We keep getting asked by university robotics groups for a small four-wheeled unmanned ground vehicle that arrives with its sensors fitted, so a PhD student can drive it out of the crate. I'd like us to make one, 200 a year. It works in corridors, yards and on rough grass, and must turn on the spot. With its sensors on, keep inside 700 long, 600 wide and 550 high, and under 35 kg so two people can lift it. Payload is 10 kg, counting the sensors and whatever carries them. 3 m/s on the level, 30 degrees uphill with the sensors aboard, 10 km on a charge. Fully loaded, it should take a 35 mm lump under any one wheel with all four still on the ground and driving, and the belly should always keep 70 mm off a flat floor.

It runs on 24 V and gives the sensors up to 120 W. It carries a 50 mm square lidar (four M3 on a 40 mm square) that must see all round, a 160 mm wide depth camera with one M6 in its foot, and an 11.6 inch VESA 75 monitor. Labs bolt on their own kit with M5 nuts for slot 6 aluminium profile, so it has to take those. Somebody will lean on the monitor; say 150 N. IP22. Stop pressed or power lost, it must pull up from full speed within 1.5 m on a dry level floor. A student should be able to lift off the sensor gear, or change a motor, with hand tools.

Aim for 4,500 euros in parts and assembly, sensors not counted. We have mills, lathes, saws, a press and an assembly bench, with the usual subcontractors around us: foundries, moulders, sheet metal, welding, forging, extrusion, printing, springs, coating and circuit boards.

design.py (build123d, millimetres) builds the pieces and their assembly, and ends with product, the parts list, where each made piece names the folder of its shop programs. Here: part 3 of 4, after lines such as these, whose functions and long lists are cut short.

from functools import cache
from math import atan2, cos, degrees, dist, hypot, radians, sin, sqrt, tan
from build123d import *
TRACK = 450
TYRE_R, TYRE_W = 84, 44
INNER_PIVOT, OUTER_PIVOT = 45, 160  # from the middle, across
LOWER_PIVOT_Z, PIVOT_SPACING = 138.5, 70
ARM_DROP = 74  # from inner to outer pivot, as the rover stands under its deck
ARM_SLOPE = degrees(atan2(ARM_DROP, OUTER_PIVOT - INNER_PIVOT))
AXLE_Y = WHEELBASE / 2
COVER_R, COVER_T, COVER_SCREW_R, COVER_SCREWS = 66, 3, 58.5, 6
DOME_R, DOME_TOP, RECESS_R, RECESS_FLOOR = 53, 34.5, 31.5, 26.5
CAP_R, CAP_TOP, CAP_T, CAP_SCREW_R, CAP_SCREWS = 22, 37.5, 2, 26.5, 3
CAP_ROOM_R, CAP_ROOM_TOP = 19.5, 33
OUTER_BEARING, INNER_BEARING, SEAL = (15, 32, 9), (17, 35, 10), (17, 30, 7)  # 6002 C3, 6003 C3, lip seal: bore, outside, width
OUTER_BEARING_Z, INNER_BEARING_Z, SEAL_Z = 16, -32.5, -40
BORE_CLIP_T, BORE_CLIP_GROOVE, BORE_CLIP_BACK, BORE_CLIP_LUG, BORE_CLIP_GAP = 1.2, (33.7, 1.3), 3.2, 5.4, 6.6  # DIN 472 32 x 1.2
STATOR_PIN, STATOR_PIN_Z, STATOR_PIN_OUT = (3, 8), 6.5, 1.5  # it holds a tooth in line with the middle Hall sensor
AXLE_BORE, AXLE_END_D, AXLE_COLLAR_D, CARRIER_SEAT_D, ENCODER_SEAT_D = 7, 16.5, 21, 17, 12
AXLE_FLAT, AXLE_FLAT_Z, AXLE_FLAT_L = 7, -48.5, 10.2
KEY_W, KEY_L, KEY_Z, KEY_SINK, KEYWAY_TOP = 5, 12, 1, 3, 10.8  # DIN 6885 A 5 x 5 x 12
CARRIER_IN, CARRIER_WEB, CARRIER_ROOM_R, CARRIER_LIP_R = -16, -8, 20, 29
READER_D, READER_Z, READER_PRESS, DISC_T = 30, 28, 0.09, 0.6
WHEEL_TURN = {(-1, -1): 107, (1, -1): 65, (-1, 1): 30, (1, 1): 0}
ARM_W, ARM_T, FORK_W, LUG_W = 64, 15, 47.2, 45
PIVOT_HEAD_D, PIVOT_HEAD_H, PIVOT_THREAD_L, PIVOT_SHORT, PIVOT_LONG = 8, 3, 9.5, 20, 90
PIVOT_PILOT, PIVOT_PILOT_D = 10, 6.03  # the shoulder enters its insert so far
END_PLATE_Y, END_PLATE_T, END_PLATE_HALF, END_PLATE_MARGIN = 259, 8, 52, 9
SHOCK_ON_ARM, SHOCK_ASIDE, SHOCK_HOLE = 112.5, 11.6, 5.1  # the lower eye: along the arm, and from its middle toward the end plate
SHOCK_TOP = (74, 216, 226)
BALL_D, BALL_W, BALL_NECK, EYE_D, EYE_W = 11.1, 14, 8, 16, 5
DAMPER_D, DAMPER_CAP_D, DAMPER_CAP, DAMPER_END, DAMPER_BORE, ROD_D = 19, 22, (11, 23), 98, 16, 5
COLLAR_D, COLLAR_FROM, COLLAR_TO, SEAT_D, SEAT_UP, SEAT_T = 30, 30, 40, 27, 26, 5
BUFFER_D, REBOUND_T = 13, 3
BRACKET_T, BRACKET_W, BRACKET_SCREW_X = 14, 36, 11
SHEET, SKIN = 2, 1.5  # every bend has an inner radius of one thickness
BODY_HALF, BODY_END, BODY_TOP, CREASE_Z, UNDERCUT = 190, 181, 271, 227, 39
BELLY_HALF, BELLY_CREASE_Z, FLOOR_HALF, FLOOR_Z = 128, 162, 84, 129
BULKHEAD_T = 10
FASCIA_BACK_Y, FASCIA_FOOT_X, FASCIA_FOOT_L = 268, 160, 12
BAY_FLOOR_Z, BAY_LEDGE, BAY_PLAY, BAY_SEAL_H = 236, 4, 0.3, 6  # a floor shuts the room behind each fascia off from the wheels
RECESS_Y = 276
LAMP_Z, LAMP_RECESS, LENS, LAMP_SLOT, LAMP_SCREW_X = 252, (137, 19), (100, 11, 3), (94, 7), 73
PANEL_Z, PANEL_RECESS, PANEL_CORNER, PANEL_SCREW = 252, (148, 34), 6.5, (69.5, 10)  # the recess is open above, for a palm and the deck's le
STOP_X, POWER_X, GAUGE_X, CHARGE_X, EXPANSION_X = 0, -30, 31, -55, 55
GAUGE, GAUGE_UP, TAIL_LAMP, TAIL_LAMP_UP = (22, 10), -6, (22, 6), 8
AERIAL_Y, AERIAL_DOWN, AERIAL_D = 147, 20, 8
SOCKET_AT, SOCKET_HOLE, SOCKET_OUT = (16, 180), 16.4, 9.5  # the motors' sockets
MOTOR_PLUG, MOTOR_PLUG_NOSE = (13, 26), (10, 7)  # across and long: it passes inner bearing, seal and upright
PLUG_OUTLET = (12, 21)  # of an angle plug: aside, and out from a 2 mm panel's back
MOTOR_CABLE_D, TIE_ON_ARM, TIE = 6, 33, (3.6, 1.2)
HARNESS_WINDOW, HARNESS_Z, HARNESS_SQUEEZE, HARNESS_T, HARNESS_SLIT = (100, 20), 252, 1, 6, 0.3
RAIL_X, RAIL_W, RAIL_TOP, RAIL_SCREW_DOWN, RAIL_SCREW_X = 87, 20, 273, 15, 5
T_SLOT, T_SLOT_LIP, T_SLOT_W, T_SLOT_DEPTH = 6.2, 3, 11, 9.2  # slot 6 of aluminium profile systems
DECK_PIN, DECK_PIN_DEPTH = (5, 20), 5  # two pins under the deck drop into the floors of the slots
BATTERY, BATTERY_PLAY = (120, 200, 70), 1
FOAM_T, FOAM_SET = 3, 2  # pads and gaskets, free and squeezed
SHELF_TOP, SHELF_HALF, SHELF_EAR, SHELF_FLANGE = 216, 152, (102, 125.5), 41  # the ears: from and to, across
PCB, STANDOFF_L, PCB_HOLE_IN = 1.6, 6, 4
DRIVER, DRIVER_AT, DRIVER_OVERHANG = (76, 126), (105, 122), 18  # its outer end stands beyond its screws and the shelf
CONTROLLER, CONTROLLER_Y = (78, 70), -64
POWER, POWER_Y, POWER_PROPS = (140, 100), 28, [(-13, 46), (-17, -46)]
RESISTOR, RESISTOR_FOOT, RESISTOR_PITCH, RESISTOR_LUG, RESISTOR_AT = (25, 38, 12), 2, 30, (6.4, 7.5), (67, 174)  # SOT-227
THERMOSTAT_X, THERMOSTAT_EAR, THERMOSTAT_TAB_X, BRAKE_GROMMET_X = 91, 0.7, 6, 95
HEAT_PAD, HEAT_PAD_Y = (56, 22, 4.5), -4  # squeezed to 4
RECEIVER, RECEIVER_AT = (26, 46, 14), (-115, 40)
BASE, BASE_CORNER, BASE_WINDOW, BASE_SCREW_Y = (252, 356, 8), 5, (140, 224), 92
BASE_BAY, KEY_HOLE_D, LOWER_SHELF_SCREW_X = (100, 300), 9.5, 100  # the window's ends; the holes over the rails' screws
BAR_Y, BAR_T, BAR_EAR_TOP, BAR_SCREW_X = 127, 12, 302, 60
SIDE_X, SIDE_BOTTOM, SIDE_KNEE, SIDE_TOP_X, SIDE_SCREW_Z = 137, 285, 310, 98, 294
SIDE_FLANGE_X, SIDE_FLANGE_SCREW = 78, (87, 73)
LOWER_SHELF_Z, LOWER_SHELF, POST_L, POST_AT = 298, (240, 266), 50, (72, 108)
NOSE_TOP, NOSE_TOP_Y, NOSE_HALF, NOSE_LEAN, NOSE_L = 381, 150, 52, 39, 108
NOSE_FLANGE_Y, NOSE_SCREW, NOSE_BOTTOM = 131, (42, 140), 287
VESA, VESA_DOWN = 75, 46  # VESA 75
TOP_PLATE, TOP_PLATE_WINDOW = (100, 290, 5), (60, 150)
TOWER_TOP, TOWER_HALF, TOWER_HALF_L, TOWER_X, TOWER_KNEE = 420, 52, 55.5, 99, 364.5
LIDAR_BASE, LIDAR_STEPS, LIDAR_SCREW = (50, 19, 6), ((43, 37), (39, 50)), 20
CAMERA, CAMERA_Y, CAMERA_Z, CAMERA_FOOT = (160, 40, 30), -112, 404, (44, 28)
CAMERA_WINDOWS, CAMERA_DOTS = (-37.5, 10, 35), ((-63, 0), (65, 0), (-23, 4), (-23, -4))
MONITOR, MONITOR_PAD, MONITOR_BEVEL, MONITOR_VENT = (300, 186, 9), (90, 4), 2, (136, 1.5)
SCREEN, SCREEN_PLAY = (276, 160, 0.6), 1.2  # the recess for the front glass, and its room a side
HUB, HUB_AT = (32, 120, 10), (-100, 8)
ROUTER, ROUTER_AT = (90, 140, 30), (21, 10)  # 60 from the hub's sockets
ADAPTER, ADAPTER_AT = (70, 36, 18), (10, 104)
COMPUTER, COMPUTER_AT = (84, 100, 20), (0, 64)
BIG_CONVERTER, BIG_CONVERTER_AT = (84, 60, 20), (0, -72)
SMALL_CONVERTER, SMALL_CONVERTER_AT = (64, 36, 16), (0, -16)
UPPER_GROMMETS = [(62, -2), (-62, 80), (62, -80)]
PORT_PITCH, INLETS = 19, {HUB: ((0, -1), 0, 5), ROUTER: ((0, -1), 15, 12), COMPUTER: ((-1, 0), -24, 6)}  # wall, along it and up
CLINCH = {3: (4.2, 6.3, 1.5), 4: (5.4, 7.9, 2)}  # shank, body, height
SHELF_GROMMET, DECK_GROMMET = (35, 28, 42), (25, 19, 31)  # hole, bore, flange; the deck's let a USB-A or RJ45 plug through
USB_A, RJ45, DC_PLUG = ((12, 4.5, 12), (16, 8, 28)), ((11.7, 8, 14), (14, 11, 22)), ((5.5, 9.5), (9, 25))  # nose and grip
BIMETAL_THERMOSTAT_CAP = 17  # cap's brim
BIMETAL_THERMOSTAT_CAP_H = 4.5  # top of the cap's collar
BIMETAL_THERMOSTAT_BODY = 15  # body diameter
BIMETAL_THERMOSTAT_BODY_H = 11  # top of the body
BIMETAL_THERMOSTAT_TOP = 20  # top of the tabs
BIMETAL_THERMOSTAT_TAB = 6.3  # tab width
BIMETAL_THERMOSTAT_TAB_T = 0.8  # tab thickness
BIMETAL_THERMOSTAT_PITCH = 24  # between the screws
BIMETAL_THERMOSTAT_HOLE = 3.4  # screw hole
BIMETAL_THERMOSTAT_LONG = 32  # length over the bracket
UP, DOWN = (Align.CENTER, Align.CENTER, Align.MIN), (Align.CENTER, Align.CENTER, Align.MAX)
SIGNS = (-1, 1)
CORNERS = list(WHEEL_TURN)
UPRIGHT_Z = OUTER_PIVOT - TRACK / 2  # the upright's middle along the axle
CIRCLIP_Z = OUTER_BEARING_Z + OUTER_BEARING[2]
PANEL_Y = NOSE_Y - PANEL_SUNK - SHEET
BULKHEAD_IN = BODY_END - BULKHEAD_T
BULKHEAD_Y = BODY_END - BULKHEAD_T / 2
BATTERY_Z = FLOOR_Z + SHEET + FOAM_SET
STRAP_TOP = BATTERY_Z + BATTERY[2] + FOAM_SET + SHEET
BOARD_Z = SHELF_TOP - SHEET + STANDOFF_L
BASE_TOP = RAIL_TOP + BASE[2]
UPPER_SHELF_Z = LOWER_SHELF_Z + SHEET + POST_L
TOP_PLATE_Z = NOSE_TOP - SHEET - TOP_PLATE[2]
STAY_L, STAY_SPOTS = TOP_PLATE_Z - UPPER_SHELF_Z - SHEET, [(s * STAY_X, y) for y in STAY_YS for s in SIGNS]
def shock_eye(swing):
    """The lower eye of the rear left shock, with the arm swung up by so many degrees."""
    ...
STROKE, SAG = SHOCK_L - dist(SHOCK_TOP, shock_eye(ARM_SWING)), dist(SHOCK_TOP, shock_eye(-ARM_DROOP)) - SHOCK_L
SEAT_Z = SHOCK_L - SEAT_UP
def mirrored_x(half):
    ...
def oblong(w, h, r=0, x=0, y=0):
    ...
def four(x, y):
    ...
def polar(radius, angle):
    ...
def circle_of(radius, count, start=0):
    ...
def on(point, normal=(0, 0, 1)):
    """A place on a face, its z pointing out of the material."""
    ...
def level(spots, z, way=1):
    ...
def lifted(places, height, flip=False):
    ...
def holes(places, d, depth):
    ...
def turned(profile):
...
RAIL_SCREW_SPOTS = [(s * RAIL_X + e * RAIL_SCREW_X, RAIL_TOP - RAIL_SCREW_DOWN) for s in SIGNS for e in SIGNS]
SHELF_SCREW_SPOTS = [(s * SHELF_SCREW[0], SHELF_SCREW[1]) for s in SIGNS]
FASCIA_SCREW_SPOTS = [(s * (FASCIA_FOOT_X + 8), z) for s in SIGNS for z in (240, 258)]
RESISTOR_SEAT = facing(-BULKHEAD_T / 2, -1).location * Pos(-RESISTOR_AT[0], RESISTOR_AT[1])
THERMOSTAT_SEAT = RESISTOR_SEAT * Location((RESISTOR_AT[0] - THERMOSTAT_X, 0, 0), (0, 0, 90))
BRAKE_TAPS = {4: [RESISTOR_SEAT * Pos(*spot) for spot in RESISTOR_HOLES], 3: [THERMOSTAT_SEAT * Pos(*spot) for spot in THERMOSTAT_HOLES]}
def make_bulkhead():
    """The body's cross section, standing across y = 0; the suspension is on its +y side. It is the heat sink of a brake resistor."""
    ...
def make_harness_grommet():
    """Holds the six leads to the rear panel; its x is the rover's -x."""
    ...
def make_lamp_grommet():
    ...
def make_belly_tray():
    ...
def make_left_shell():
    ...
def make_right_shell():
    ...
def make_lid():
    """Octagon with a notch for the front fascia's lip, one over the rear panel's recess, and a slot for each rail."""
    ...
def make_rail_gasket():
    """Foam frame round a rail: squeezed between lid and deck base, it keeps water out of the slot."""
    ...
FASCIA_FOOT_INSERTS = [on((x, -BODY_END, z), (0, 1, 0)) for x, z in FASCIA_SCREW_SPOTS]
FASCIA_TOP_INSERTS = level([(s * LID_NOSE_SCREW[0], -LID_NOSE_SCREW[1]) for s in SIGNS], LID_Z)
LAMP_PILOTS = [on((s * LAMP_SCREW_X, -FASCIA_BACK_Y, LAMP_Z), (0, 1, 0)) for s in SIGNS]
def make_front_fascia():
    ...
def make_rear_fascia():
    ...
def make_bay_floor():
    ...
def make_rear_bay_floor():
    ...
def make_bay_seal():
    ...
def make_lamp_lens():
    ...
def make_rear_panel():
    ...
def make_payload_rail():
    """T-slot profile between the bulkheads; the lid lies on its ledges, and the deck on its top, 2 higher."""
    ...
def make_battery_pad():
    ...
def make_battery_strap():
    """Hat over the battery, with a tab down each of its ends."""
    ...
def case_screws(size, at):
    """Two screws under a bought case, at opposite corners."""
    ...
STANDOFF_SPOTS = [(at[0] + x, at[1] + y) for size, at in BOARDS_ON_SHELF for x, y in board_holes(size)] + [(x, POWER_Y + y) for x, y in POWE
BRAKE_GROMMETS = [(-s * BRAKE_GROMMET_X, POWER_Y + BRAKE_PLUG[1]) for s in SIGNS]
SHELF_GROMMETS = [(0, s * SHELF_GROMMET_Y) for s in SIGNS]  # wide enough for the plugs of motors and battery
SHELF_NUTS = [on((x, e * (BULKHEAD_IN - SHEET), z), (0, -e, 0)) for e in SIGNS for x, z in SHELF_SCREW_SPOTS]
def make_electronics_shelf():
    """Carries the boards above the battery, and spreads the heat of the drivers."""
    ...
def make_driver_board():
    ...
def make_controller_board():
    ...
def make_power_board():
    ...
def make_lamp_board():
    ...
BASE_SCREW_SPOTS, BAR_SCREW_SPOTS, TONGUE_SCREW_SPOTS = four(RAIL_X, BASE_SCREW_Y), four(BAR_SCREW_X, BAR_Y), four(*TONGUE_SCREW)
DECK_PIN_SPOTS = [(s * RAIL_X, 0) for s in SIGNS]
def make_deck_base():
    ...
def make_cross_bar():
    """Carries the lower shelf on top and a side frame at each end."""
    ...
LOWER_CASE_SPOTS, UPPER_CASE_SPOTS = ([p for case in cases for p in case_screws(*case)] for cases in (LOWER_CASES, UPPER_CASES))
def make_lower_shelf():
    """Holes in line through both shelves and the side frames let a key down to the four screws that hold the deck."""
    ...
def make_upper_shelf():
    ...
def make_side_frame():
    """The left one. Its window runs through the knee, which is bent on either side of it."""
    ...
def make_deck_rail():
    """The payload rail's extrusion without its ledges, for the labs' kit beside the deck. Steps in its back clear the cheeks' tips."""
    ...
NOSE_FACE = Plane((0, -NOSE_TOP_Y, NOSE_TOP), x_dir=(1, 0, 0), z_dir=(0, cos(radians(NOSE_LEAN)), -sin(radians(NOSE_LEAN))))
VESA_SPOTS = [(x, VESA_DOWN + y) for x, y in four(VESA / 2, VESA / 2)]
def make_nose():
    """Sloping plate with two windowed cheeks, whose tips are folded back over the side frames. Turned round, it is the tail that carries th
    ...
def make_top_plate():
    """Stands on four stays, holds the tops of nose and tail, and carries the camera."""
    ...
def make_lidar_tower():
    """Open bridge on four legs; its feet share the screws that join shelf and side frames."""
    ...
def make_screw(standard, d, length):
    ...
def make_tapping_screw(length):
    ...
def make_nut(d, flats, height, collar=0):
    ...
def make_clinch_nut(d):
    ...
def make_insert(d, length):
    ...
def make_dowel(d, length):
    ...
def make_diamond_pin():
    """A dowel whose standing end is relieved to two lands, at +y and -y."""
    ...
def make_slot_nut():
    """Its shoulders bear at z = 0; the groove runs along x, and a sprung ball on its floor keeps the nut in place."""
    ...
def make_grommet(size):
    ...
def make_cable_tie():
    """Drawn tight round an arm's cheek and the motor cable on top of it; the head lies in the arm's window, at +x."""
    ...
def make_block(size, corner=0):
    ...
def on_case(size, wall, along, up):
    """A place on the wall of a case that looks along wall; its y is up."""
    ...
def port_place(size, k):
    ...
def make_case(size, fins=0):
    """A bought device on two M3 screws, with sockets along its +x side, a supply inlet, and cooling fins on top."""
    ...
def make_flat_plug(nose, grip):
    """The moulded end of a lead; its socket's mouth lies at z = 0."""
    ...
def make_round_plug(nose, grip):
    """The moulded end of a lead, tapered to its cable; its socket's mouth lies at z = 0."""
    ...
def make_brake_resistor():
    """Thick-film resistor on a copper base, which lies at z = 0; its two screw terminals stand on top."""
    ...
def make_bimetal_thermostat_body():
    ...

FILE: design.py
def make_bimetal_thermostat_cap():
    with BuildPart() as cap:
        Cylinder(BIMETAL_THERMOSTAT_CAP / 2, 1.5, align=(Align.CENTER, Align.CENTER, Align.MIN))
        fillet(cap.edges().group_by(Axis.Z)[0], 0.5)
        Cylinder(BIMETAL_THERMOSTAT_BODY / 2 - 0.1, BIMETAL_THERMOSTAT_CAP_H, align=(Align.CENTER, Align.CENTER, Align.MIN))  # the collar, crimped on the body
        with Locations((0, 0, 0.6)):
            Cylinder(BIMETAL_THERMOSTAT_BODY / 2 - 0.5, BIMETAL_THERMOSTAT_CAP_H, align=(Align.CENTER, Align.CENTER, Align.MIN), mode=Mode.SUBTRACT)
    return cap.part


def make_bimetal_thermostat_bracket():
    a, b, c = BIMETAL_THERMOSTAT_CAP / 2 + 0.1, BIMETAL_THERMOSTAT_CAP / 2 + 0.3, BIMETAL_THERMOSTAT_LONG / 2
    with BuildPart() as bracket:
        with BuildSketch(Plane.XZ):  # seen from the side: the ring lies on the brim, the ears step down to the surface
            with BuildLine():
                Polyline((-c, 0.1), (-b, 0.1), (-a, 1.5), (a, 1.5), (b, 0.1), (c, 0.1), (c, 0.7), (b + 0.45, 0.7), (a + 0.45, 2.1), (-a - 0.45, 2.1), (-b - 0.45, 0.7), (-c, 0.7), close=True)
            make_face()
        extrude(amount=15, both=True)
        with BuildSketch():
            with BuildSketch(mode=Mode.PRIVATE) as rounds:
                Circle(BIMETAL_THERMOSTAT_CAP / 2 + 1.6)
                with Locations((-BIMETAL_THERMOSTAT_PITCH / 2, 0), (BIMETAL_THERMOSTAT_PITCH / 2, 0)):
                    Circle((BIMETAL_THERMOSTAT_LONG - BIMETAL_THERMOSTAT_PITCH) / 2)
            make_hull(rounds.sketch.edges())
            Circle(BIMETAL_THERMOSTAT_BODY / 2 + 0.1, mode=Mode.SUBTRACT)
            with Locations((-BIMETAL_THERMOSTAT_PITCH / 2, 0), (BIMETAL_THERMOSTAT_PITCH / 2, 0)):
                Circle(BIMETAL_THERMOSTAT_HOLE / 2, mode=Mode.SUBTRACT)
        extrude(amount=5, mode=Mode.INTERSECT)
    return bracket.part


def make_bimetal_thermostat_tabs():
    with BuildPart() as tabs:
        for s in (-1, 1):
            with Locations((s * 3.9, 0, BIMETAL_THERMOSTAT_BODY_H + BIMETAL_THERMOSTAT_TAB_T / 2)):
                Box(5, BIMETAL_THERMOSTAT_TAB, BIMETAL_THERMOSTAT_TAB_T)
            with Locations((s * 3.4, 0, BIMETAL_THERMOSTAT_BODY_H)):
                Cylinder(1.5, 1.5, align=(Align.CENTER, Align.CENTER, Align.MIN))  # rivet
            with Locations((s * (6.4 - BIMETAL_THERMOSTAT_TAB_T / 2), 0, BIMETAL_THERMOSTAT_BODY_H)):
                Box(BIMETAL_THERMOSTAT_TAB_T, BIMETAL_THERMOSTAT_TAB, BIMETAL_THERMOSTAT_TOP - BIMETAL_THERMOSTAT_BODY_H, align=(Align.CENTER, Align.CENTER, Align.MIN))
            with Locations(Location((s * 6, 0, BIMETAL_THERMOSTAT_TOP - 4), (0, 90, 0))):
                Cylinder(0.9, 3, mode=Mode.SUBTRACT)  # the receptacle snaps in this hole
        chamfer(tabs.edges().group_by(Axis.Z)[-1].filter_by(Axis.X), 1)
    return tabs.part


@cache
def make_lidar():
    (side, base, corner), ((waist, step), (head, top)) = LIDAR_BASE, LIDAR_STEPS
    with BuildPart() as lidar:
        plate(Plane.XY, oblong(side, side, corner), base)
        turned([(0, base), (waist / 2, base), (waist / 2, step, -0.8), (head / 2, step), (head / 2, top, 4), (0, top)])
        holes(level(four(LIDAR_SCREW, LIDAR_SCREW), 0, -1), 3, 6)
    return lidar.part


@cache
def make_camera():
    """Depth camera on its foot, which stands at z = 0; it looks along -y."""
    (wide, deep, high), rise = CAMERA, CAMERA_Z - NOSE_TOP + SHEET
    front = Plane((0, -deep / 2, rise), x_dir=(1, 0, 0), z_dir=(0, -1, 0))
    with BuildPart() as camera:
        with BuildSketch(front):
            SlotOverall(wide, high)
        extrude(amount=-deep)
        fillet(camera.edges().filter_by(Axis.Y, reverse=True), 1.5)
        with BuildSketch(front):
            SlotOverall(wide - 7, high - 7)
        extrude(amount=-1, mode=Mode.SUBTRACT)
        holes([front.location * Pos(x, 0) for x in CAMERA_WINDOWS], 11, 2.5)
        holes([front.location * Pos(*spot) for spot in CAMERA_DOTS], 2, 3)
        plate(Plane.XY, oblong(*CAMERA_FOOT, 6), 4)
        plate(Plane.XY, oblong(CAMERA_FOOT[0] - 8, CAMERA_FOOT[1] - 8, 4), rise - high / 2)
        holes([on((0, 0, 0), (0, 0, -1))], 6, 8)
    return camera.part


@cache
def make_camera_window():
    with BuildPart() as window:
        turned([(0, 0), (5.5, 0), (5.5, 1.8), (4, 1.8), (3.2, 0.8), (0, 1.3)])
    return window.part


@cache
def make_monitor():
    """Its VESA pad lies at z = 0, the screen looks along +z; sockets and keys are in its +x edge."""
    (wide, high, thick), (pad, gap) = MONITOR, MONITOR_PAD
    with BuildPart() as monitor:
        plate(Plane.XY.offset(gap), oblong(wide, high, 3), thick)
        chamfer(monitor.edges().group_by(Axis.Z)[0], MONITOR_BEVEL)
        plate(Plane.XY, oblong(pad, pad, 6), gap)
        plate(Plane.XY.offset(gap + thick - SCREEN[2]), oblong(*SCREEN[:2]), SCREEN[2], mode=Mode.SUBTRACT)
        holes(level(four(VESA / 2, VESA / 2), 0, -1), 4, 8)
        holes([on((wide / 2, y, gap + thick / 2), (1, 0, 0)) for y in (21, 7, -5, -18, -32)], 3.5, 4)
        holes([on((MONITOR_VENT[0], high / 2, gap + thick / 2), (0, 1, 0))], MONITOR_VENT[1], 3)
    return monitor.part

@cache
def make_barrel(thread, head, head_h, threaded, deep, button=0):
    """A round panel part put in from the front, whose head seats at z = 0."""
    with BuildPart() as barrel:
        turned([(0, -deep), (thread / 2 - 1, -deep), (thread / 2 - 1, -threaded), (thread / 2, -threaded), (thread / 2, 0),
                (head / 2, 0), (head / 2, head_h, -0.8), (0, head_h)])
        if button:
            with Locations((0, 0, head_h)):
                Cylinder(button / 2, 0.3, align=UP)
    return barrel.part


@cache
def make_stop_head():
    with BuildPart() as head:
        turned([(0, 5), (6.5, 5), (6.5, 13), (15, 13, 1.5), (15, 27, 7), (0, 27)])
    return head.part


@cache
def make_panel_socket(contacts, wall=SHEET, mouth=None):
    """16 mm socket with female contacts, put in from behind: its flange seats at z = 0. A push-in plug's nose enters its mouth."""
    face, spots = wall + SOCKET_OUT, circle_of(3.8, contacts, 45)
    with BuildPart() as shell:
        turned([(0, -7.5), (8, -7.5), (8, -2.5), (9.5, -2.5), (9.5, 0), (8, 0), (8, face, -0.4), (0, face)])
        if mouth:
            holes([on((0, 0, face))], mouth[0] - 0.04, mouth[1])
        holes(level(spots, face - (mouth[1] if mouth else 0)), 1.5, 8)
        with Locations(*level(spots, -12)):
            Cylinder(0.75, 5, align=UP)
    return shell.part


@cache
def make_angle_plug():
    """Plug for a 16 mm socket whose face lies at z = 11.5; its cable leaves along +y."""
    with BuildPart() as plug:
        turned([(8, 4.5), (9.5, 4.5), (9.5, 14), (7.5, 14), (7.5, 28, 3), (0, 28), (0, 11.5), (8, 11.5)])
        with Locations((0, 0, PLUG_OUTLET[1])):
            Cylinder(4.5, PLUG_OUTLET[0], rotation=(-90, 0, 0), align=UP)
    return plug.part


@cache
def make_bezelled(size):
    """A small panel instrument: its bezel lies on z = 0, and a sprung arm at each end catches behind the panel."""
    end, catch = size[0] / 2, -SHEET - 0.05
    arm = [(end - 2, -1.5), (end - 2, -9), (end - 0.8, -9), (end - 0.8, catch), (end + 0.6, catch), (end + 0.6, catch - 0.4), (end, -5), (end, -10)]
    with BuildPart() as unit:
        plate(Plane.XY, oblong(size[0] + 4, size[1] + 4, 1), 1.5)
        plate(facing(-size[1] / 2, 1), mirrored_x([(end, 0), (end, -1.5), *arm]), size[1])
    return unit.part


@cache
def make_aerial_lead():
    """Short whip with a knotted sleeve, from the head of its base."""
    with BuildPart() as lead:
        with BuildLine() as run:
            Spline((0, 0, 0), (-7, 4, -0.5), (-14, 9, 4.5), (-23, 13, 3.5), (-31, 13, 4), tangents=(SLOPE_OUT[0], (-1, 0, 0)))
        with BuildSketch(Plane((0, 0, 0), z_dir=SLOPE_OUT[0])):
            Circle(1)
        sweep(path=run.line)
        with Locations(run.line @ 0.72 - Vector(0, 0, 0.8)):
            Sphere(3.4)
    return lead.part


# ================================================================ where each copy stands
def axle_place(sx, sy):
    return Plane((sx * TRACK / 2, sy * AXLE_Y, TYRE_R), x_dir=(0, sx, 0), z_dir=(sx, 0, 0)).location


def arm_place(sx, sy, z, over=1):
    along, across = polar(1, -ARM_SLOPE), polar(over, 90 - ARM_SLOPE)
    return Plane((sx * INNER_PIVOT, sy * AXLE_Y, z), x_dir=(sx * along[0], 0, along[1]), z_dir=(sx * across[0], 0, across[1])).location


def in_corner(sx, sy, point):
    """A point or direction of the rear left corner, taken to another corner."""
    return (sx * point[0], sy * point[1], point[2])


def shock_place(sx, sy):
    top, eye = Vector(in_corner(sx, sy, SHOCK_TOP)), Vector(in_corner(sx, sy, shock_eye(0)))
    axis = (eye - top).normalized()
    return Plane(top, x_dir=Vector(0, 1, 0) - axis * axis.Y, z_dir=axis).location


def tie_place(sx, sy):
    """On the lower arm's cheek toward the bulkhead: x points into the arm, y up from it."""
    arm, inward = Plane(arm_place(sx, sy, LOWER_PIVOT_Z)), Vector(0, sy, 0)
    return Plane(arm.origin + arm.x_dir * TIE_ON_ARM - inward * (ARM_W / 2 + FORK) / 2, x_dir=inward, z_dir=inward.cross(arm.z_dir)).location


def motor_socket_place(sx, sy):
    """On the bulkhead's inner face."""
    return on(in_corner(sx, sy, (SOCKET_AT[0], BULKHEAD_IN, SOCKET_AT[1])), (0, sy, 0))


def corner_places(sx, sy):
    axle, shock, outward = axle_place(sx, sy), shock_place(sx, sy), (0, sy, 0)
    wheel, upright = axle * Rot(0, 0, WHEEL_TURN[sx, sy]), axle * Pos(0, 0, UPRIGHT_Z)
    top, eye = on(in_corner(sx, sy, SHOCK_TOP), outward), on(in_corner(sx, sy, shock_eye(0)), outward)
    pivots = [on((sx * x, sy * AXLE_Y, z - drop), (0, sy * e, 0)) for z in PIVOT_LEVELS for x, drop in ((INNER_PIVOT, 0), (OUTER_PIVOT, ARM_DROP)) for e in SIGNS]
    outer_pivots = pivots[2:4] + pivots[6:]  # lower then upper arm; bulkhead side then end plate side
    inner_pivots = [on((sx * INNER_PIVOT, sy * BODY_END, z), outward) for z in PIVOT_LEVELS]
    clamp = axle * Location((0, AXLE_FLAT, AXLE_FLAT_Z), (-90, 0, 0))
    return {
        **{name: [wheel] for name in ("Tyre", "Rim", "Outer cover", "Inner cover", "Encoder cap", "Magnet ring")},
        **{name: [axle] for name in ("Axle", "Stator carrier", "Stator", "Winding")},
        **{name: [shock] for name in ("Damper body", "Damper collar", "Damper rod", "Spring seat")},
        "Cover screw": [wheel * p for p in lifted(RIM_TAPS, COVER_T)],
        "Cap screw": [wheel * p for p in level(CAP_SCREW_SPOTS, RECESS_FLOOR + CAP_T)],
        "Outer bearing shell": [wheel * Pos(0, 0, OUTER_BEARING_Z)],
        "Outer bearing race": [axle * Pos(0, 0, OUTER_BEARING_Z)],
        "Inner bearing shell": [wheel * Pos(0, 0, INNER_BEARING_Z)],
        "Inner bearing race": [axle * Pos(0, 0, INNER_BEARING_Z)],
        "Lip seal": [wheel * Pos(0, 0, SEAL_Z)],
        "Code disc": [wheel * Pos(0, 0, CAP_ROOM_TOP - DISC_T)],
        "Encoder reader": [axle * Pos(0, 0, READER_Z)],
        "Key": [axle * Plane((0, CARRIER_SEAT_D / 2 - KEY_SINK, KEY_Z), x_dir=(0, 0, 1), z_dir=(0, 1, 0)).location],
        "Wire grommet": [axle * WIRE_HOLE_AT],
        "Hall board": [axle * Pos(0, 0, CARRIER_IN - PCB)],
        "Hall screw": [axle * p for p in level(HALL_SCREW_SPOTS, CARRIER_IN - PCB, -1)],
        "Stator pin": [axle * STATOR_PIN_AT * Pos(0, 0, -STATOR_PIN_DEPTH)],
        "Circlip": [axle * Pos(0, 0, CIRCLIP_Z)],
        "Bore circlip": [wheel * Pos(0, 0, OUTER_BEARING_Z - BORE_CLIP_T)],
        "Upright": [upright],
        "Axle clamp": [clamp],
        "Clamp screw": [clamp * p for p in CLAMP_SCREWS],
        "Lower arm": [arm_place(sx, sy, PIVOT_LEVELS[0], sx * sy)],
        "Upper arm": [arm_place(sx, sy, PIVOT_LEVELS[1])],
        "Pivot bush": lifted(pivots, FORK, flip=True),
        "Pivot insert": lifted(outer_pivots, LUG_W / 2),
        "Bulkhead insert": inner_pivots,
        "Pivot screw": lifted(outer_pivots, LUG_W / 2 - PIVOT_PILOT),
        "Long pivot screw": lifted(inner_pivots, -PIVOT_PILOT),
        "Cable tie": [tie_place(sx, sy)],
        "Shock spring": [shock * Pos(0, 0, COLLAR_TO)],
        "Bump rubber": [shock * Pos(0, 0, DAMPER_END + STROKE)],
        "Rebound rubber": [shock * Pos(0, 0, REBOUND_Z)],
        "Upper eye ball": [top],
        "Lower eye ball": [eye],
        "Eye spacer": lifted([eye], BALL_W / 2),
        "Upper eye screw": lifted([top], BALL_W / 2),
        "Lower eye screw": lifted([eye], ARM_W / 2 - SHOCK_ASIDE),
        "Eye nut": lifted([eye], -BALL_W / 2, flip=True),
        "Shock bracket": [Location((sx * SHOCK_TOP[0], sy * BODY_END, SHOCK_TOP[2]), (0, 0, 90 - 90 * sy))],
        "Bracket screw": [on((sx * SHOCK_TOP[0] + e * BRACKET_SCREW_X, sy * BULKHEAD_IN, SHOCK_TOP[2]), (0, -sy, 0)) for e in SIGNS],
        "Motor socket": [motor_socket_place(sx, sy)],
        "Motor nut": lifted([motor_socket_place(sx, sy)], BULKHEAD_T),
        "Motor plug": lifted([motor_socket_place(sx, sy)], BULKHEAD_T + SOCKET_OUT),
        "Driver board": [driver_place(sx, sy)],
        "Heat pad": [driver_place(sx, sy) * Pos(0, HEAT_PAD_Y, SHEET - STANDOFF_L)],
    }


def driver_place(sx, sy):
    """Each driver turns its plugs toward the middle."""
    return Location((sx * DRIVER_AT[0], sy * DRIVER_AT[1], BOARD_Z), (0, 0, 90 * sx))


THERMOSTAT_PARTS = ("Thermostat body", "Thermostat cap", "Thermostat bracket", "Thermostat tabs")


def end_places(sy):
    """The front (-1) or rear (1) end; fascia and nose are drawn as they stand at the front."""
    round_z = Rot(0, 0, 90 + 90 * sy)
    inside = lambda spots: [on((x, sy * BULKHEAD_IN, z), (0, -sy, 0)) for x, z in spots]
    outside = lambda spots: lifted(inside(spots), -BULKHEAD_T, flip=True)
    blocks = [Location((0, sy * AXLE_Y, z), (0, 0, 90 - 90 * sy)) for z in PIVOT_LEVELS]
    end_plate = facing(sy * END_PLATE_Y, sy).location * Pos(0, LOWER_PIVOT_Z + PIVOT_SPACING / 2)
    at_end = lambda spots: [p for p in spots if p[1] * sy > 0]
    bulkhead = Location((0, sy * BULKHEAD_Y, 0), (0, 0, 90 - 90 * sy))
    return {
        "Bulkhead": [bulkhead],
        "Brake resistor": [bulkhead * RESISTOR_SEAT],
        "Resistor screw": [bulkhead * p for p in lifted(BRAKE_TAPS[4], RESISTOR_FOOT)],
        **{name: [bulkhead * THERMOSTAT_SEAT] for name in THERMOSTAT_PARTS},
        "Thermostat screw": [bulkhead * p for p in lifted(BRAKE_TAPS[3], THERMOSTAT_EAR)],
        "Harness grommet" if sy > 0 else "Lamp grommet": [facing(sy * BULKHEAD_IN, sy).location * Pos(0, HARNESS_Z, (BULKHEAD_T - HARNESS_T) / 2)],
        "Bay seal": [facing(sy * BODY_END, sy).location * Pos(0, BAY_FLOOR_Z + SHEET / 2)],
        "Rear bay floor" if sy > 0 else "Bay floor": [round_z],
        "Pivot block": blocks,
        "Dowel": [block * p for block in blocks for p in lifted([BLOCK_DOWELS[0], PLATE_DOWEL], 1 - DOWEL_DEPTH)],
        "Diamond pin": lifted([block * DIAMOND_PIN_AT for block in blocks], 1 - DOWEL_DEPTH),
        "Block screw": inside(BLOCK_SCREW_SPOTS),
        "End plate": [end_plate],
        "End plate screw": [end_plate * p for p in level(END_PLATE_SCREWS, END_PLATE_T - SCREW_SINK)],
        "Floor screw": [p for p in FLOOR_SCREWS if p.position.Y * sy > 0],
        "Shelf screw": outside(SHELF_SCREW_SPOTS),
        "Rail screw": outside(RAIL_SCREW_SPOTS),
        "Fascia screw": inside(FASCIA_SCREW_SPOTS),
        "Foot insert": [round_z * p for p in FASCIA_FOOT_INSERTS],
        "Top insert": [round_z * p for p in FASCIA_TOP_INSERTS],
        "Cross bar": [Pos(0, sy * BAR_Y)],
        "Nose": [round_z],
        "Tongue nut": level(at_end(TONGUE_SCREW_SPOTS), NOSE_BOTTOM + SHEET),
        "Tongue spacer": level(at_end(TONGUE_SCREW_SPOTS), BASE_TOP),
    }


def side_places(sx):
    """The right (-1) or left (1) side."""
    return {
        "Payload rail": [Pos(sx * RAIL_X, 0, RAIL_TOP)],
        "Rail gasket": [Pos(sx * RAIL_X, 0, BODY_TOP)],
        "Slot nut": [Location((sx * RAIL_X, e * BASE_SCREW_Y, RAIL_TOP - T_SLOT_LIP), (0, 0, 90)) for e in SIGNS],
        "Shell screw": [shell_screws(sx, e * BULKHEAD_Y)[0] for e in SIGNS],
        "Sill screw": [shell_screws(sx, e * BULKHEAD_Y)[1] for e in SIGNS],
        "Side frame": [Rot(0, 0, 90 - 90 * sx)],
        "Ledge nut": level([(sx * SIDE_FLANGE_SCREW[0], e * SIDE_FLANGE_SCREW[1]) for e in SIGNS], UPPER_SHELF_Z - SHEET, -1),
        "Deck rail": [Plane((sx * (SIDE_X + RAIL_W), 0, SIDE_SCREW_Z), x_dir=(0, 0, 1), z_dir=(sx, 0, 0)).location],
        "Side screw": [on((sx * (SIDE_X + RAIL_W - T_SLOT_DEPTH), e * BAR_Y, SIDE_SCREW_Z), (sx, 0, 0)) for e in SIGNS],
    }


PANEL = facing(PANEL_Y, 1).location * Pos(0, PANEL_Z)
LAMP_BOARD_AT = facing(PCB - FASCIA_BACK_Y, -1).location * Pos(0, LAMP_Z)
TAIL_FACE = Rot(0, 0, 180) * NOSE_FACE.location
MONITOR_AT = TAIL_FACE * Location((0, VESA_DOWN, 0), (180, 0, 0))


def single_places():
    camera, lower, upper = Pos(0, CAMERA_Y, NOSE_TOP - SHEET), LOWER_SHELF_Z + SHEET, UPPER_SHELF_Z + SHEET
    face = lambda x, y=0, z=SHEET, flip=0: PANEL * Location((x, y, z), (180 * flip, 0, 0))
    hub, router, computer = Pos(*HUB_AT, lower), Pos(*ROUTER_AT, lower), Pos(*COMPUTER_AT, upper)
    as_drawn = ("Belly tray", "Right shell", "Left shell", "Lid", "Front fascia", "Battery strap", "Electronics shelf",
                "Deck base", "Lower shelf", "Upper shelf", "Top plate", "Lidar tower")
    return {
        **{name: [Location()] for name in as_drawn},
        "Rear fascia": [Rot(0, 0, 180)],
        "Lid screw": LID_SCREWS,
        "Lamp lens": [facing(LENS[2] - RECESS_Y, -1).location * Pos(0, LAMP_Z)],
        "Lamp board": [LAMP_BOARD_AT],
        "Lamp screw": lifted(LAMP_PILOTS, PCB),
        "Rear panel": [PANEL],
        "Panel screw": [face(*spot) for spot in four(*PANEL_SCREW)],
        "Stop button": [face(STOP_X)], "Stop head": [face(STOP_X)], "Stop nut": [face(STOP_X, z=0, flip=1)],
        "Power button": [face(POWER_X)], "Power nut": [face(POWER_X, z=0, flip=1)],
        "Charge socket": [face(CHARGE_X, z=0)], "Charge nut": [face(CHARGE_X)],
        "Expansion socket": [face(EXPANSION_X, z=0)], "Expansion nut": [face(EXPANSION_X)], "Deck plug": [face(EXPANSION_X, z=0)],
        "Battery gauge": [face(GAUGE_X, GAUGE_UP)], "Tail lamp": [face(GAUGE_X, TAIL_LAMP_UP)],
        "Aerial base": [AERIAL_AT], "Aerial nut": lifted([AERIAL_AT], -SKIN, flip=True), "Aerial lead": [Pos((AERIAL_AT * Pos(0, 0, 3)).position)],
        "Battery": [Pos(0, 0, BATTERY_Z)],
        "Battery pad": [Pos(0, 0, FLOOR_Z + SHEET), Pos(0, 0, STRAP_TOP - SHEET - FOAM_T)],
        "Strap screw": STRAP_SCREWS,
        "Strap nut": lifted(STRAP_SCREWS, -2 * SHEET, flip=True),
        "Shelf nut": SHELF_NUTS,
        "Standoff": level(STANDOFF_SPOTS, SHELF_TOP - SHEET),
        "Board screw": level(STANDOFF_SPOTS, BOARD_Z + PCB),
        "Controller board": [Pos(0, CONTROLLER_Y, BOARD_Z)],
        "Power board": [Pos(0, POWER_Y, BOARD_Z)],
        "Receiver": [Pos(*RECEIVER_AT, SHELF_TOP)],
        "Receiver screw": level(case_screws(RECEIVER, RECEIVER_AT), SHELF_TOP - SHEET, -1),
        "Brake grommet": level(BRAKE_GROMMETS, SHELF_TOP),
        "Shelf grommet": level(SHELF_GROMMETS, SHELF_TOP),
        "Base screw": level(BASE_SCREW_SPOTS, BASE_TOP),
        "Deck pin": level(DECK_PIN_SPOTS, BASE_TOP, -1),
        "Bar screw": level(BAR_SCREW_SPOTS, RAIL_TOP, -1),
        "Tongue screw": level(TONGUE_SCREW_SPOTS, RAIL_TOP, -1),
        "Lower shelf screw": level(four(LOWER_SHELF_SCREW_X, BAR_Y), lower),
        "Post": level(four(*POST_AT), lower),
        "Post foot screw": level(four(*POST_AT), LOWER_SHELF_Z, -1),
        "Post head screw": level(four(*POST_AT), upper),
        "USB hub": [hub], "Router": [router], "CAN adapter": [Pos(*ADAPTER_AT, lower)],
        "Computer": [computer], "Deck converter": [Pos(*BIG_CONVERTER_AT, upper)], "Computer converter": [Pos(*SMALL_CONVERTER_AT, upper)],
        "USB plug": [hub * port_place(HUB, 4), *[computer * port_place(COMPUTER, k) for k in (0, 2, 3)]],
        "Network plug": [router * port_place(ROUTER, 1), computer * port_place(COMPUTER, 1)],
        "Supply plug": [at * on_case(size, *INLETS[size]) for at, size in ((hub, HUB), (router, ROUTER), (computer, COMPUTER))],
        "Lower case screw": level(LOWER_CASE_SPOTS, LOWER_SHELF_Z, -1),
        "Upper case screw": level(UPPER_CASE_SPOTS, UPPER_SHELF_Z, -1),
        "Deck grommet": level(UPPER_GROMMETS, upper),
        "Stay": level(STAY_SPOTS, upper),
        "Stay screw": level(STAY_SPOTS, UPPER_SHELF_Z, -1) + level(STAY_SPOTS, TOP_PLATE_Z + TOP_PLATE[2]),
        "Tower screw": level(four(*SIDE_FLANGE_SCREW), upper + SHEET),
        "Nose screw": level(four(*NOSE_SCREW), NOSE_TOP),
        "Lidar": [Pos(0, 0, TOWER_TOP)],
        "Lidar screw": level(four(LIDAR_SCREW, LIDAR_SCREW), TOWER_TOP - SHEET, -1),
        "Camera": [camera],
        "Camera window": [on((x, CAMERA_Y - CAMERA[1] / 2 + 2.5, CAMERA_Z), (0, -1, 0)) for x in CAMERA_WINDOWS],
        "Camera screw": level([(0, CAMERA_Y)], TOP_PLATE_Z, -1),
        "Monitor": [MONITOR_AT],
        "Screen": [MONITOR_AT * Pos(0, 0, MONITOR_PAD[1] + MONITOR[2] - SCREEN[2])],
        "Monitor screw": [TAIL_FACE * p for p in level(VESA_SPOTS, SHEET)],
    }


SCREWS = {  # standard, thread, length, finish
    "Cover screw": ("ISO7380", 3, 10, "stainless steel"), "Cap screw": ("ISO7380", 3, 8, "stainless steel"),
    "Hall screw": ("ISO7380", 3, 6, "zinc steel"), "Upper eye screw": ("ISO4762", 5, 25, "blackened steel"),
    "Lower eye screw": ("ISO4762", 5, 35, "blackened steel"), "Bracket screw": ("ISO4762", 4, 20, "blackened steel"),
    "Block screw": ("ISO4762", 5, 20, "blackened steel"), "End plate screw": ("ISO4762", 5, 12, "blackened steel"),
    "Floor screw": ("ISO7380", 4, 10, "blackened steel"), "Shelf screw": ("ISO7380", 4, 16, "blackened steel"),
    "Rail screw": ("ISO4762", 4, 20, "blackened steel"), "Fascia screw": ("ISO4762", 4, 16, "blackened steel"),
    "Shell screw": ("ISO7380", 3, 10, "blackened steel"), "Lid screw": ("ISO7380", 3, 8, "blackened steel"),
    "Strap screw": ("ISO7380", 4, 8, "blackened steel"), "Board screw": ("ISO7380", 3, 6, "zinc steel"),
    "Receiver screw": ("ISO7380", 3, 6, "zinc steel"), "Base screw": ("ISO4762", 5, 16, "blackened steel"),
    "Bar screw": ("ISO10642", 4, 16, "blackened steel"), "Tongue screw": ("ISO10642", 4, 20, "blackened steel"),
    "Lower shelf screw": ("ISO7380", 4, 10, "blackened steel"), "Post foot screw": ("ISO7380", 4, 10, "blackened steel"),
    "Post head screw": ("ISO7380", 4, 10, "blackened steel"), "Lower case screw": ("ISO7380", 3, 6, "zinc steel"),
    "Upper case screw": ("ISO7380", 3, 6, "zinc steel"), "Side screw": ("ISO4762", 4, 20, "blackened steel"),
    "Tower screw": ("ISO7380", 3, 8, "stainless steel"), "Stay screw": ("ISO7380", 3, 10, "blackened steel"),
    "Nose screw": ("ISO4762", 3, 8, "blackened steel"), "Lidar screw": ("ISO7380", 3, 6, "blackened steel"),
    "Camera screw": ("ISO7380", 6, 12, "blackened steel"), "Monitor screw": ("ISO7380", 4, 8, "blackened steel"),
    "Clamp screw": ("ISO4762", 5, 20, "blackened steel"), "Sill screw": ("ISO7380", 3, 10, "stainless steel"),
    "Resistor screw": ("ISO7380", 4, 10, "zinc steel"), "Thermostat screw": ("ISO7380", 3, 8, "zinc steel"),
}


def screw(name):
    return make_screw(*SCREWS[name][:3])


if __name__ == "__main__":
    places = {}
    for found in (*(corner_places(*c) for c in CORNERS), *map(end_places, SIGNS), *map(side_places, SIGNS), single_places()):
        for piece, spots in found.items():
            places.setdefault(piece, []).extend(spots)

    assembly = Compound(children=[
        *[at * make_tyre() for at in places["Tyre"]],  # Tyre
        *[at * make_rim() for at in places["Rim"]],  # Rim
        *[at * make_outer_cover() for at in places["Outer cover"]],  # Outer cover
        *[at * make_inner_cover() for at in places["Inner cover"]],  # Inner cover
        *[at * make_encoder_cap() for at in places["Encoder cap"]],  # Encoder cap
        *[at * make_magnet_ring() for at in places["Magnet ring"]],  # Magnet ring
        *[at * make_axle() for at in places["Axle"]],  # Axle
        *[at * make_stator_carrier() for at in places["Stator carrier"]],  # Stator carrier
        *[at * make_stator() for at in places["Stator"]],  # Stator
        *[at * make_winding() for at in places["Winding"]],  # Winding
        *[at * make_damper_body() for at in places["Damper body"]],  # Damper body
        *[at * make_damper_collar() for at in places["Damper collar"]],  # Damper collar
        *[at * make_damper_rod() for at in places["Damper rod"]],  # Damper rod
        *[at * make_spring_seat() for at in places["Spring seat"]],  # Spring seat
        *[at * screw("Cover screw") for at in places["Cover screw"]],  # Cover screw
        *[at * screw("Cap screw") for at in places["Cap screw"]],  # Cap screw
        *[at * make_bearing_ring(OUTER_BEARING, True) for at in places["Outer bearing shell"]],  # Outer bearing shell
        *[at * make_bearing_ring(OUTER_BEARING, False) for at in places["Outer bearing race"]],  # Outer bearing race
        *[at * make_bearing_ring(INNER_BEARING, True) for at in places["Inner bearing shell"]],  # Inner bearing shell
        *[at * make_bearing_ring(INNER_BEARING, False) for at in places["Inner bearing race"]],  # Inner bearing race
        *[at * make_lip_seal() for at in places["Lip seal"]],  # Lip seal
        *[at * make_ring(20, 2 * CAP_ROOM_R - 0.1, DISC_T) for at in places["Code disc"]],  # Code disc
        *[at * make_encoder_reader() for at in places["Encoder reader"]],  # Encoder reader
        *[at * make_key() for at in places["Key"]],  # Key
        *[at * make_wire_grommet() for at in places["Wire grommet"]],  # Wire grommet
        *[at * make_hall_board() for at in places["Hall board"]],  # Hall board
        *[at * screw("Hall screw") for at in places["Hall screw"]],  # Hall screw
        *[at * make_dowel(*STATOR_PIN) for at in places["Stator pin"]],  # Stator pin
        *[at * make_circlip() for at in places["Circlip"]],  # Circlip
        *[at * make_bore_circlip() for at in places["Bore circlip"]],  # Bore circlip
        *[at * make_upright() for at in places["Upright"]],  # Upright
        *[at * make_axle_clamp() for at in places["Axle clamp"]],  # Axle clamp
        *[at * screw("Clamp screw") for at in places["Clamp screw"]],  # Clamp screw
        *[at * make_lower_arm() for at in places["Lower arm"]],  # Lower arm
        *[at * make_upper_arm() for at in places["Upper arm"]],  # Upper arm
        *[at * make_pivot_bush() for at in places["Pivot bush"]],  # Pivot bush
        *[at * make_pivot_insert() for at in places["Pivot insert"]],  # Pivot insert
        *[at * make_bulkhead_insert() for at in places["Bulkhead insert"]],  # Bulkhead insert
        *[at * make_shoulder_screw(PIVOT_SHORT) for at in places["Pivot screw"]],  # Pivot screw
        *[at * make_shoulder_screw(PIVOT_LONG) for at in places["Long pivot screw"]],  # Long pivot screw
        *[at * make_cable_tie() for at in places["Cable tie"]],  # Cable tie
        *[at * make_shock_spring() for at in places["Shock spring"]],  # Shock spring

        *[at * make_ring(ROD_D, BUFFER_D, SEAT_Z - DAMPER_END - STROKE) for at in places["Bump rubber"]],  # Bump rubber
        *[at * make_ring(ROD_D, BUFFER_D, REBOUND_T) for at in places["Rebound rubber"]],  # Rebound rubber
        *[at * make_eye_ball() for at in places["Upper eye ball"]],  # Upper eye ball
        *[at * make_eye_ball() for at in places["Lower eye ball"]],  # Lower eye ball
        *[at * make_ring(5.2, 10, FORK - SHOCK_ASIDE - BALL_W / 2) for at in places["Eye spacer"]],  # Eye spacer
        *[at * screw("Upper eye screw") for at in places["Upper eye screw"]],  # Upper eye screw
        *[at * screw("Lower eye screw") for at in places["Lower eye screw"]],  # Lower eye screw
        *[at * make_nut(5, 8, 4.7, 1.5) for at in places["Eye nut"]],  # Eye nut
        *[at * make_shock_bracket() for at in places["Shock bracket"]],  # Shock bracket
        *[at * screw("Bracket screw") for at in places["Bracket screw"]],  # Bracket screw
        *[at * make_panel_socket(12, BULKHEAD_T, MOTOR_PLUG_NOSE) for at in places["Motor socket"]],  # Motor socket
        *[at * make_nut(16, 18, 2) for at in places["Motor nut"]],  # Motor nut
        *[at * make_round_plug(MOTOR_PLUG_NOSE, MOTOR_PLUG) for at in places["Motor plug"]],  # Motor plug
        *[at * make_driver_board() for at in places["Driver board"]],  # Driver board
        *[at * make_block(HEAT_PAD) for at in places["Heat pad"]],  # Heat pad
        *[at * make_bulkhead() for at in places["Bulkhead"]],  # Bulkhead
        *[at * make_harness_grommet() for at in places["Harness grommet"]],  # Harness grommet
        *[at * make_lamp_grommet() for at in places["Lamp grommet"]],  # Lamp grommet
        *[at * make_bay_seal() for at in places["Bay seal"]],  # Bay seal
        *[at * make_bay_floor() for at in places["Bay floor"]],  # Bay floor
        *[at * make_rear_bay_floor() for at in places["Rear bay floor"]],  # Rear bay floor
        *[at * make_pivot_block() for at in places["Pivot block"]],  # Pivot block
        *[at * make_dowel(DOWEL_D, DOWEL_L) for at in places["Dowel"]],  # Dowel
        *[at * make_diamond_pin() for at in places["Diamond pin"]],  # Diamond pin
        *[at * screw("Block screw") for at in places["Block screw"]],  # Block screw
        *[at * make_end_plate() for at in places["End plate"]],  # End plate
        *[at * screw("End plate screw") for at in places["End plate screw"]],  # End plate screw
        *[at * screw("Floor screw") for at in places["Floor screw"]],  # Floor screw
        *[at * screw("Shelf screw") for at in places["Shelf screw"]],  # Shelf screw
        *[at * screw("Rail screw") for at in places["Rail screw"]],  # Rail screw
        *[at * screw("Fascia screw") for at in places["Fascia screw"]],  # Fascia screw
        *[at * make_insert(4, 6) for at in places["Foot insert"]],  # Foot insert
        *[at * make_insert(3, 6) for at in places["Top insert"]],  # Top insert
        *[at * make_cross_bar() for at in places["Cross bar"]],  # Cross bar
        *[at * make_nose() for at in places["Nose"]],  # Nose
        *[at * make_clinch_nut(4) for at in places["Tongue nut"]],  # Tongue nut
        *[at * make_ring(4.2, 8, NOSE_BOTTOM - BASE_TOP) for at in places["Tongue spacer"]],  # Tongue spacer
        *[at * make_payload_rail() for at in places["Payload rail"]],  # Payload rail
        *[at * make_rail_gasket() for at in places["Rail gasket"]],  # Rail gasket
        *[at * make_slot_nut() for at in places["Slot nut"]],  # Slot nut
        *[at * screw("Shell screw") for at in places["Shell screw"]],  # Shell screw
        *[at * screw("Sill screw") for at in places["Sill screw"]],  # Sill screw
        *[at * make_side_frame() for at in places["Side frame"]],  # Side frame
        *[at * make_deck_rail() for at in places["Deck rail"]],  # Deck rail
        *[at * make_clinch_nut(3) for at in places["Ledge nut"]],  # Ledge nut
        *[at * screw("Side screw") for at in places["Side screw"]],  # Side screw
        *[at * make_belly_tray() for at in places["Belly tray"]],  # Belly tray
        *[at * make_right_shell() for at in places["Right shell"]],  # Right shell
        *[at * make_left_shell() for at in places["Left shell"]],  # Left shell
        *[at * make_lid() for at in places["Lid"]],  # Lid
        *[at * make_front_fascia() for at in places["Front fascia"]],  # Front fascia
        *[at * make_battery_strap() for at in places["Battery strap"]],  # Battery strap
        *[at * make_electronics_shelf() for at in places["Electronics shelf"]],  # Electronics shelf
        *[at * make_deck_base() for at in places["Deck base"]],  # Deck base
        *[at * make_lower_shelf() for at in places["Lower shelf"]],  # Lower shelf
        *[at * make_upper_shelf() for at in places["Upper shelf"]],  # Upper shelf
        *[at * make_top_plate() for at in places["Top plate"]],  # Top plate
        *[at * make_lidar_tower() for at in places["Lidar tower"]],  # Lidar tower
        *[at * make_rear_fascia() for at in places["Rear fascia"]],  # Rear fascia
        *[at * screw("Lid screw") for at in places["Lid screw"]],  # Lid screw
        *[at * make_lamp_lens() for at in places["Lamp lens"]],  # Lamp lens
        *[at * make_lamp_board() for at in places["Lamp board"]],  # Lamp board
        *[at * make_tapping_screw(9.5) for at in places["Lamp screw"]],  # Lamp screw
        *[at * make_rear_panel() for at in places["Rear panel"]],  # Rear panel
        *[at * make_tapping_screw(9.5) for at in places["Panel screw"]],  # Panel screw
        *[at * make_barrel(16, 20, 5, 9.5, 34) for at in places["Stop button"]],  # Stop button
        *[at * make_stop_head() for at in places["Stop head"]],  # Stop head
        *[at * make_ring(16, 20, 4) for at in places["Stop nut"]],  # Stop nut
        *[at * make_barrel(19, 22, 2, 16, 37, 14.5) for at in places["Power button"]],  # Power button
        *[at * make_nut(19, 22, 3) for at in places["Power nut"]],  # Power nut
        *[at * make_panel_socket(2) for at in places["Charge socket"]],  # Charge socket
        *[at * make_nut(16, 18, 2) for at in places["Charge nut"]],  # Charge nut
        *[at * make_panel_socket(4) for at in places["Expansion socket"]],  # Expansion socket
        *[at * make_nut(16, 18, 2) for at in places["Expansion nut"]],  # Expansion nut
        *[at * make_angle_plug() for at in places["Deck plug"]],  # Deck plug
        *[at * make_bezelled(GAUGE) for at in places["Battery gauge"]],  # Battery gauge
        *[at * make_bezelled(TAIL_LAMP) for at in places["Tail lamp"]],  # Tail lamp
        *[at * make_barrel(AERIAL_D, 13, 3, 7, 9) for at in places["Aerial base"]],  # Aerial base
        *[at * make_nut(AERIAL_D, 11, 3) for at in places["Aerial nut"]],  # Aerial nut
        *[at * make_aerial_lead() for at in places["Aerial lead"]],  # Aerial lead
        *[at * make_block(BATTERY, 8) for at in places["Battery"]],  # Battery
        *[at * make_battery_pad() for at in places["Battery pad"]],  # Battery pad
        *[at * screw("Strap screw") for at in places["Strap screw"]],  # Strap screw
        *[at * make_clinch_nut(4) for at in places["Strap nut"]],  # Strap nut
        *[at * make_clinch_nut(4) for at in places["Shelf nut"]],  # Shelf nut
        *[at * make_ring(3, CLINCH[3][0], STANDOFF_L) for at in places["Standoff"]],  # Standoff
        *[at * screw("Board screw") for at in places["Board screw"]],  # Board screw
        *[at * make_controller_board() for at in places["Controller board"]],  # Controller board
        *[at * make_power_board() for at in places["Power board"]],  # Power board
        *[at * make_case(RECEIVER) for at in places["Receiver"]],  # Receiver
        *[at * screw("Receiver screw") for at in places["Receiver screw"]],  # Receiver screw
        *[at * make_brake_resistor() for at in places["Brake resistor"]],  # Brake resistor
        *[at * screw("Resistor screw") for at in places["Resistor screw"]],  # Resistor screw
        *[at * make_bimetal_thermostat_body() for at in places["Thermostat body"]],  # Thermostat body
        *[at * make_bimetal_thermostat_cap() for at in places["Thermostat cap"]],  # Thermostat cap
        *[at * make_bimetal_thermostat_bracket() for at in places["Thermostat bracket"]],  # Thermostat bracket
        *[at * make_bimetal_thermostat_tabs() for at in places["Thermostat tabs"]],  # Thermostat tabs
        *[at * screw("Thermostat screw") for at in places["Thermostat screw"]],  # Thermostat screw
        *[at * make_grommet(DECK_GROMMET) for at in places["Brake grommet"]],  # Brake grommet
        *[at * make_grommet(SHELF_GROMMET) for at in places["Shelf grommet"]],  # Shelf grommet
        *[at * screw("Base screw") for at in places["Base screw"]],  # Base screw
        *[at * make_dowel(*DECK_PIN) for at in places["Deck pin"]],  # Deck pin
        *[at * screw("Bar screw") for at in places["Bar screw"]],  # Bar screw
        *[at * screw("Tongue screw") for at in places["Tongue screw"]],  # Tongue screw
        *[at * screw("Lower shelf screw") for at in places["Lower shelf screw"]],  # Lower shelf screw
        *[at * make_nut(4, 7, POST_L) for at in places["Post"]],  # Post
        *[at * screw("Post foot screw") for at in places["Post foot screw"]],  # Post foot screw
        *[at * screw("Post head screw") for at in places["Post head screw"]],  # Post head screw
        *[at * make_case(HUB) for at in places["USB hub"]],  # USB hub
        *[at * make_case(ROUTER) for at in places["Router"]],  # Router
        *[at * make_case(ADAPTER) for at in places["CAN adapter"]],  # CAN adapter
        *[at * make_case(COMPUTER, 11) for at in places["Computer"]],  # Computer
        *[at * make_case(BIG_CONVERTER, 11) for at in places["Deck converter"]],  # Deck converter
        *[at * make_case(SMALL_CONVERTER, 7) for at in places["Computer converter"]],  # Computer converter
        *[at * make_flat_plug(*USB_A) for at in places["USB plug"]],  # USB plug
        *[at * make_flat_plug(*RJ45) for at in places["Network plug"]],  # Network plug
        *[at * make_round_plug(*DC_PLUG) for at in places["Supply plug"]],  # Supply plug
        *[at * screw("Lower case screw") for at in places["Lower case screw"]],  # Lower case screw
        *[at * screw("Upper case screw") for at in places["Upper case screw"]],  # Upper case screw
        *[at * make_grommet(DECK_GROMMET) for at in places["Deck grommet"]],  # Deck grommet
        *[at * make_nut(3, 5.5, STAY_L) for at in places["Stay"]],  # Stay
        *[at * screw("Stay screw") for at in places["Stay screw"]],  # Stay screw
        *[at * screw("Tower screw") for at in places["Tower screw"]],  # Tower screw
        *[at * screw("Nose screw") for at in places["Nose screw"]],  # Nose screw
        *[at * make_lidar() for at in places["Lidar"]],  # Lidar
        *[at * screw("Lidar screw") for at in places["Lidar screw"]],  # Lidar screw
        *[at * make_camera() for at in places["Camera"]],  # Camera
        *[at * make_camera_window() for at in places["Camera window"]],  # Camera window
        *[at * screw("Camera screw") for at in places["Camera screw"]],  # Camera screw
        *[at * make_monitor() for at in places["Monitor"]],  # Monitor
        *[at * make_block((SCREEN[0] - 2 * SCREEN_PLAY, SCREEN[1] - 2 * SCREEN_PLAY, SCREEN[2])) for at in places["Screen"]],  # Screen
        *[at * screw("Monitor screw") for at in places["Monitor screw"]],  # Monitor screw
    ])

    def every(*pieces):
        return [f"{piece}-{n + 1}" for piece in pieces for n in range(len(places[piece]))]

    def share(k, parts, *pieces):
        """The copies of one corner (of 4 parts), or of one end or side (of 2)."""
        return [name for piece in pieces for names in [every(piece)] for name in names[k * len(names) // parts:(k + 1) * len(names) // parts]]

    def made(piece, material, finish):
        return {"folder": piece.lower().replace(" ", "_"), "material": material, "finish": finish}

    def thread(male, d, pitch, start, end, x=0, y=0):
        return {"male": male, "d": d, "pitch": pitch, "from": [x, y, start], "to": [x, y, end]}

    def unit(name, material, finish, grams, *threads):
        return {"bought": name, "material": material, "finish": finish, "grams": grams, **({"threads": list(threads)} if threads else {})}

    def cased(name, size, finish, grams, material="ABS"):
        return unit(name, material, finish, grams, *[thread(False, 3, 0.5, 0, 6, *spot) for spot in case_screws(size, (0, 0))])

    BAR, PLATE = "aluminium 6061-T6", "aluminium 5052-H32"
    ANODISED, BLACK, WHITE = "#1b1b1d anodised aluminium", "#1c1c1e paint", "#f1f1ef paint"
    DAMPER = "oil damper with ball eye and preload collar, 168 mm between eyes, 29 mm stroke"
    ROD_END = "ball rod end M5 with spring seat"
    STATOR = "frameless outer-rotor motor stator 95 x 20, 27 slots, 24 V 150 W, 0.6 N m/A, 0.5 ohm"
    STOP = "emergency stop switch M16, round body, 30 mm mushroom, twist release, NC 5 A"
    POWER_BUTTON = "stainless latching push switch M19, 24 V 5 A"
    CHARGE = "circular panel socket 16 mm, 2 female contacts, 125 V, 15 A"
    EXPANSION = "circular panel socket 16 mm, 4 female contacts, 125 V, 10 A"
    MOTOR_SOCKET = "sealed push-in panel socket 16 mm, long thread, 3 x 20 A and 9 signal contacts"
    THERMOSTAT = "bimetal disc thermostat, 70 C, opens when hot, 10 A"
    AERIAL = "whip aerial 2.4 GHz with bulkhead base M8"
    DEPTH_CAMERA = "structured-light depth camera 160 mm, USB 5 V 2.4 W"
    DISPLAY = "monitor 11.6 inch 1920 x 1080, 12 V 8 W, VESA 75"
    pieces = {
        **{p: made(p, BAR, ANODISED) for p in (
            "Rim", "Outer cover", "Inner cover", "Encoder cap", "Upright", "Upper arm", "Lower arm", "Pivot block", "End plate",
            "Shock bracket", "Bulkhead", "Deck base", "Cross bar", "Top plate")},
        **{p: made(p, PLATE, BLACK) for p in ("Belly tray", "Rear panel", "Lower shelf", "Upper shelf", "Side frame", "Nose", "Lidar tower")},
        **{p: made(p, PLATE, WHITE) for p in ("Right shell", "Left shell", "Lid")},
        **{p: made(p, PLATE, "aluminium") for p in ("Battery strap", "Electronics shelf")},
        **{p: made(p, "ABS", "#1a1a1b plastic") for p in ("Front fascia", "Rear fascia", "Bay floor", "Rear bay floor")},
        **{p: made(p, "FR4", "green plastic") for p in ("Hall board", "Driver board", "Controller board", "Power board", "Lamp board")},
        "Tyre": made("Tyre", "rubber NR", "black rubber"),
        "Axle": made("Axle", "steel C45", "blackened steel"),
        **{p: made(p, "alloy steel 42CrMo4", "blackened steel") for p in ("Pivot insert", "Bulkhead insert", "Axle clamp")},
        "Stator carrier": made("Stator carrier", BAR, "aluminium"),
        "Shock spring": made("Shock spring", "spring steel", "blackened steel"),
        **{p: made(p, "aluminium 6063-T6", ANODISED) for p in ("Payload rail", "Deck rail")},
        "Lamp lens": made("Lamp lens", "acrylic", "#c9cc2c plastic"),
        **{p: made(p, "foam", "dark grey foam") for p in ("Battery pad", "Harness grommet", "Lamp grommet", "Bay seal", "Rail gasket")},
        **{p: {"bought": f"{standard} M{d}x{length}", "finish": finish} for p, (standard, d, length, finish) in SCREWS.items()},
        **{p: {"bought": "CLINCH M4"} for p in ("Strap nut", "Shelf nut", "Tongue nut")},
        **{p: {"bought": "BEARING 6002"} for p in ("Outer bearing shell", "Outer bearing race")},
        **{p: {"bought": "BEARING 6003"} for p in ("Inner bearing shell", "Inner bearing race")},
        "Shelf grommet": {**unit("rubber grommet for a 35 mm hole, 35 x 28, 2 mm panel", "rubber", "black rubber", 5.3), "flexible": True},
        **{p: {**unit("rubber grommet for a 25 mm hole, 25 x 19, 2 mm panel", "rubber", "black rubber", 3), "flexible": True} for p in ("Deck grommet", "Brake grommet")},
        "Ledge nut": {"bought": "CLINCH M3"},
        "Circlip": unit("shaft circlip DIN 471 15 x 1, groove 14.3 x 1.1", "spring steel", "blackened steel", 0.72),
        "Bore circlip": unit("bore circlip DIN 472 32 x 1.2, groove 33.7 x 1.3", "spring steel", "blackened steel", 2.3),
        **{p: {"bought": f"ISO2338 {d}x{length}"} for p, (d, length) in (("Dowel", (DOWEL_D, DOWEL_L)), ("Stator pin", STATOR_PIN), ("Deck pin", DECK_PIN))},
        "Diamond pin": unit("diamond dowel pin 4 m6 x 12, straight, hardened and ground", "steel", "bright steel", 1),
        "Eye nut": {"bought": "ISO7040 M5"},
        "Motor socket": unit(MOTOR_SOCKET, "pa6", "black plastic", 12, thread(True, 16, 1, 0, BULKHEAD_T + SOCKET_OUT)),
        "Motor nut": unit(MOTOR_SOCKET, "pa6", "black plastic", 0.2, thread(False, 16, 1, 0, 2)),
        "Motor plug": unit("sealed push-in cable plug 13 mm, keyed, 3 x 20 A and 9 signal pins", "pa6", "black plastic", 7),
        "USB plug": unit("USB-A plug, moulded on its lead", "PVC", "black plastic", 6),
        "Network plug": unit("RJ45 plug with boot, moulded on its lead", "PVC", "grey plastic", 4),
        "Supply plug": unit("barrel plug 5.5 x 2.1, 5 A, moulded on its lead", "PVC", "black plastic", 4),
        "Brake resistor": unit("thick-film power resistor SOT-227, 6.8 ohm 200 W", "PPS-GF40", "black plastic", 27),
        "Thermostat body": unit(THERMOSTAT, "phenolic", "black plastic", 2.4),
        "Thermostat cap": unit(THERMOSTAT, "aluminium", "aluminium", 0.8),
        "Thermostat bracket": unit(THERMOSTAT, "zinc steel", "zinc steel", 1.5),
        "Thermostat tabs": unit(THERMOSTAT, "tinned brass", "tin", 1.4),
        "Cable tie": {**unit("cable tie 3.6 x 140, nylon, 180 N", "pa66", "black plastic", 0.45), "flexible": True},
        "Standoff": {"bought": f"STANDOFF M3x{STANDOFF_L}"},
        "Foot insert": {"bought": "INSERT M4x6"},
        "Top insert": {"bought": "INSERT M3x6"},
        "Lamp screw": {"bought": "TAPPING 2.9x9.5"},
        "Panel screw": {"bought": "TAPPING 2.9x9.5", "finish": "blackened steel"},
        "Stator": unit(STATOR, "electrical steel M400-50A", "grey steel", 475),
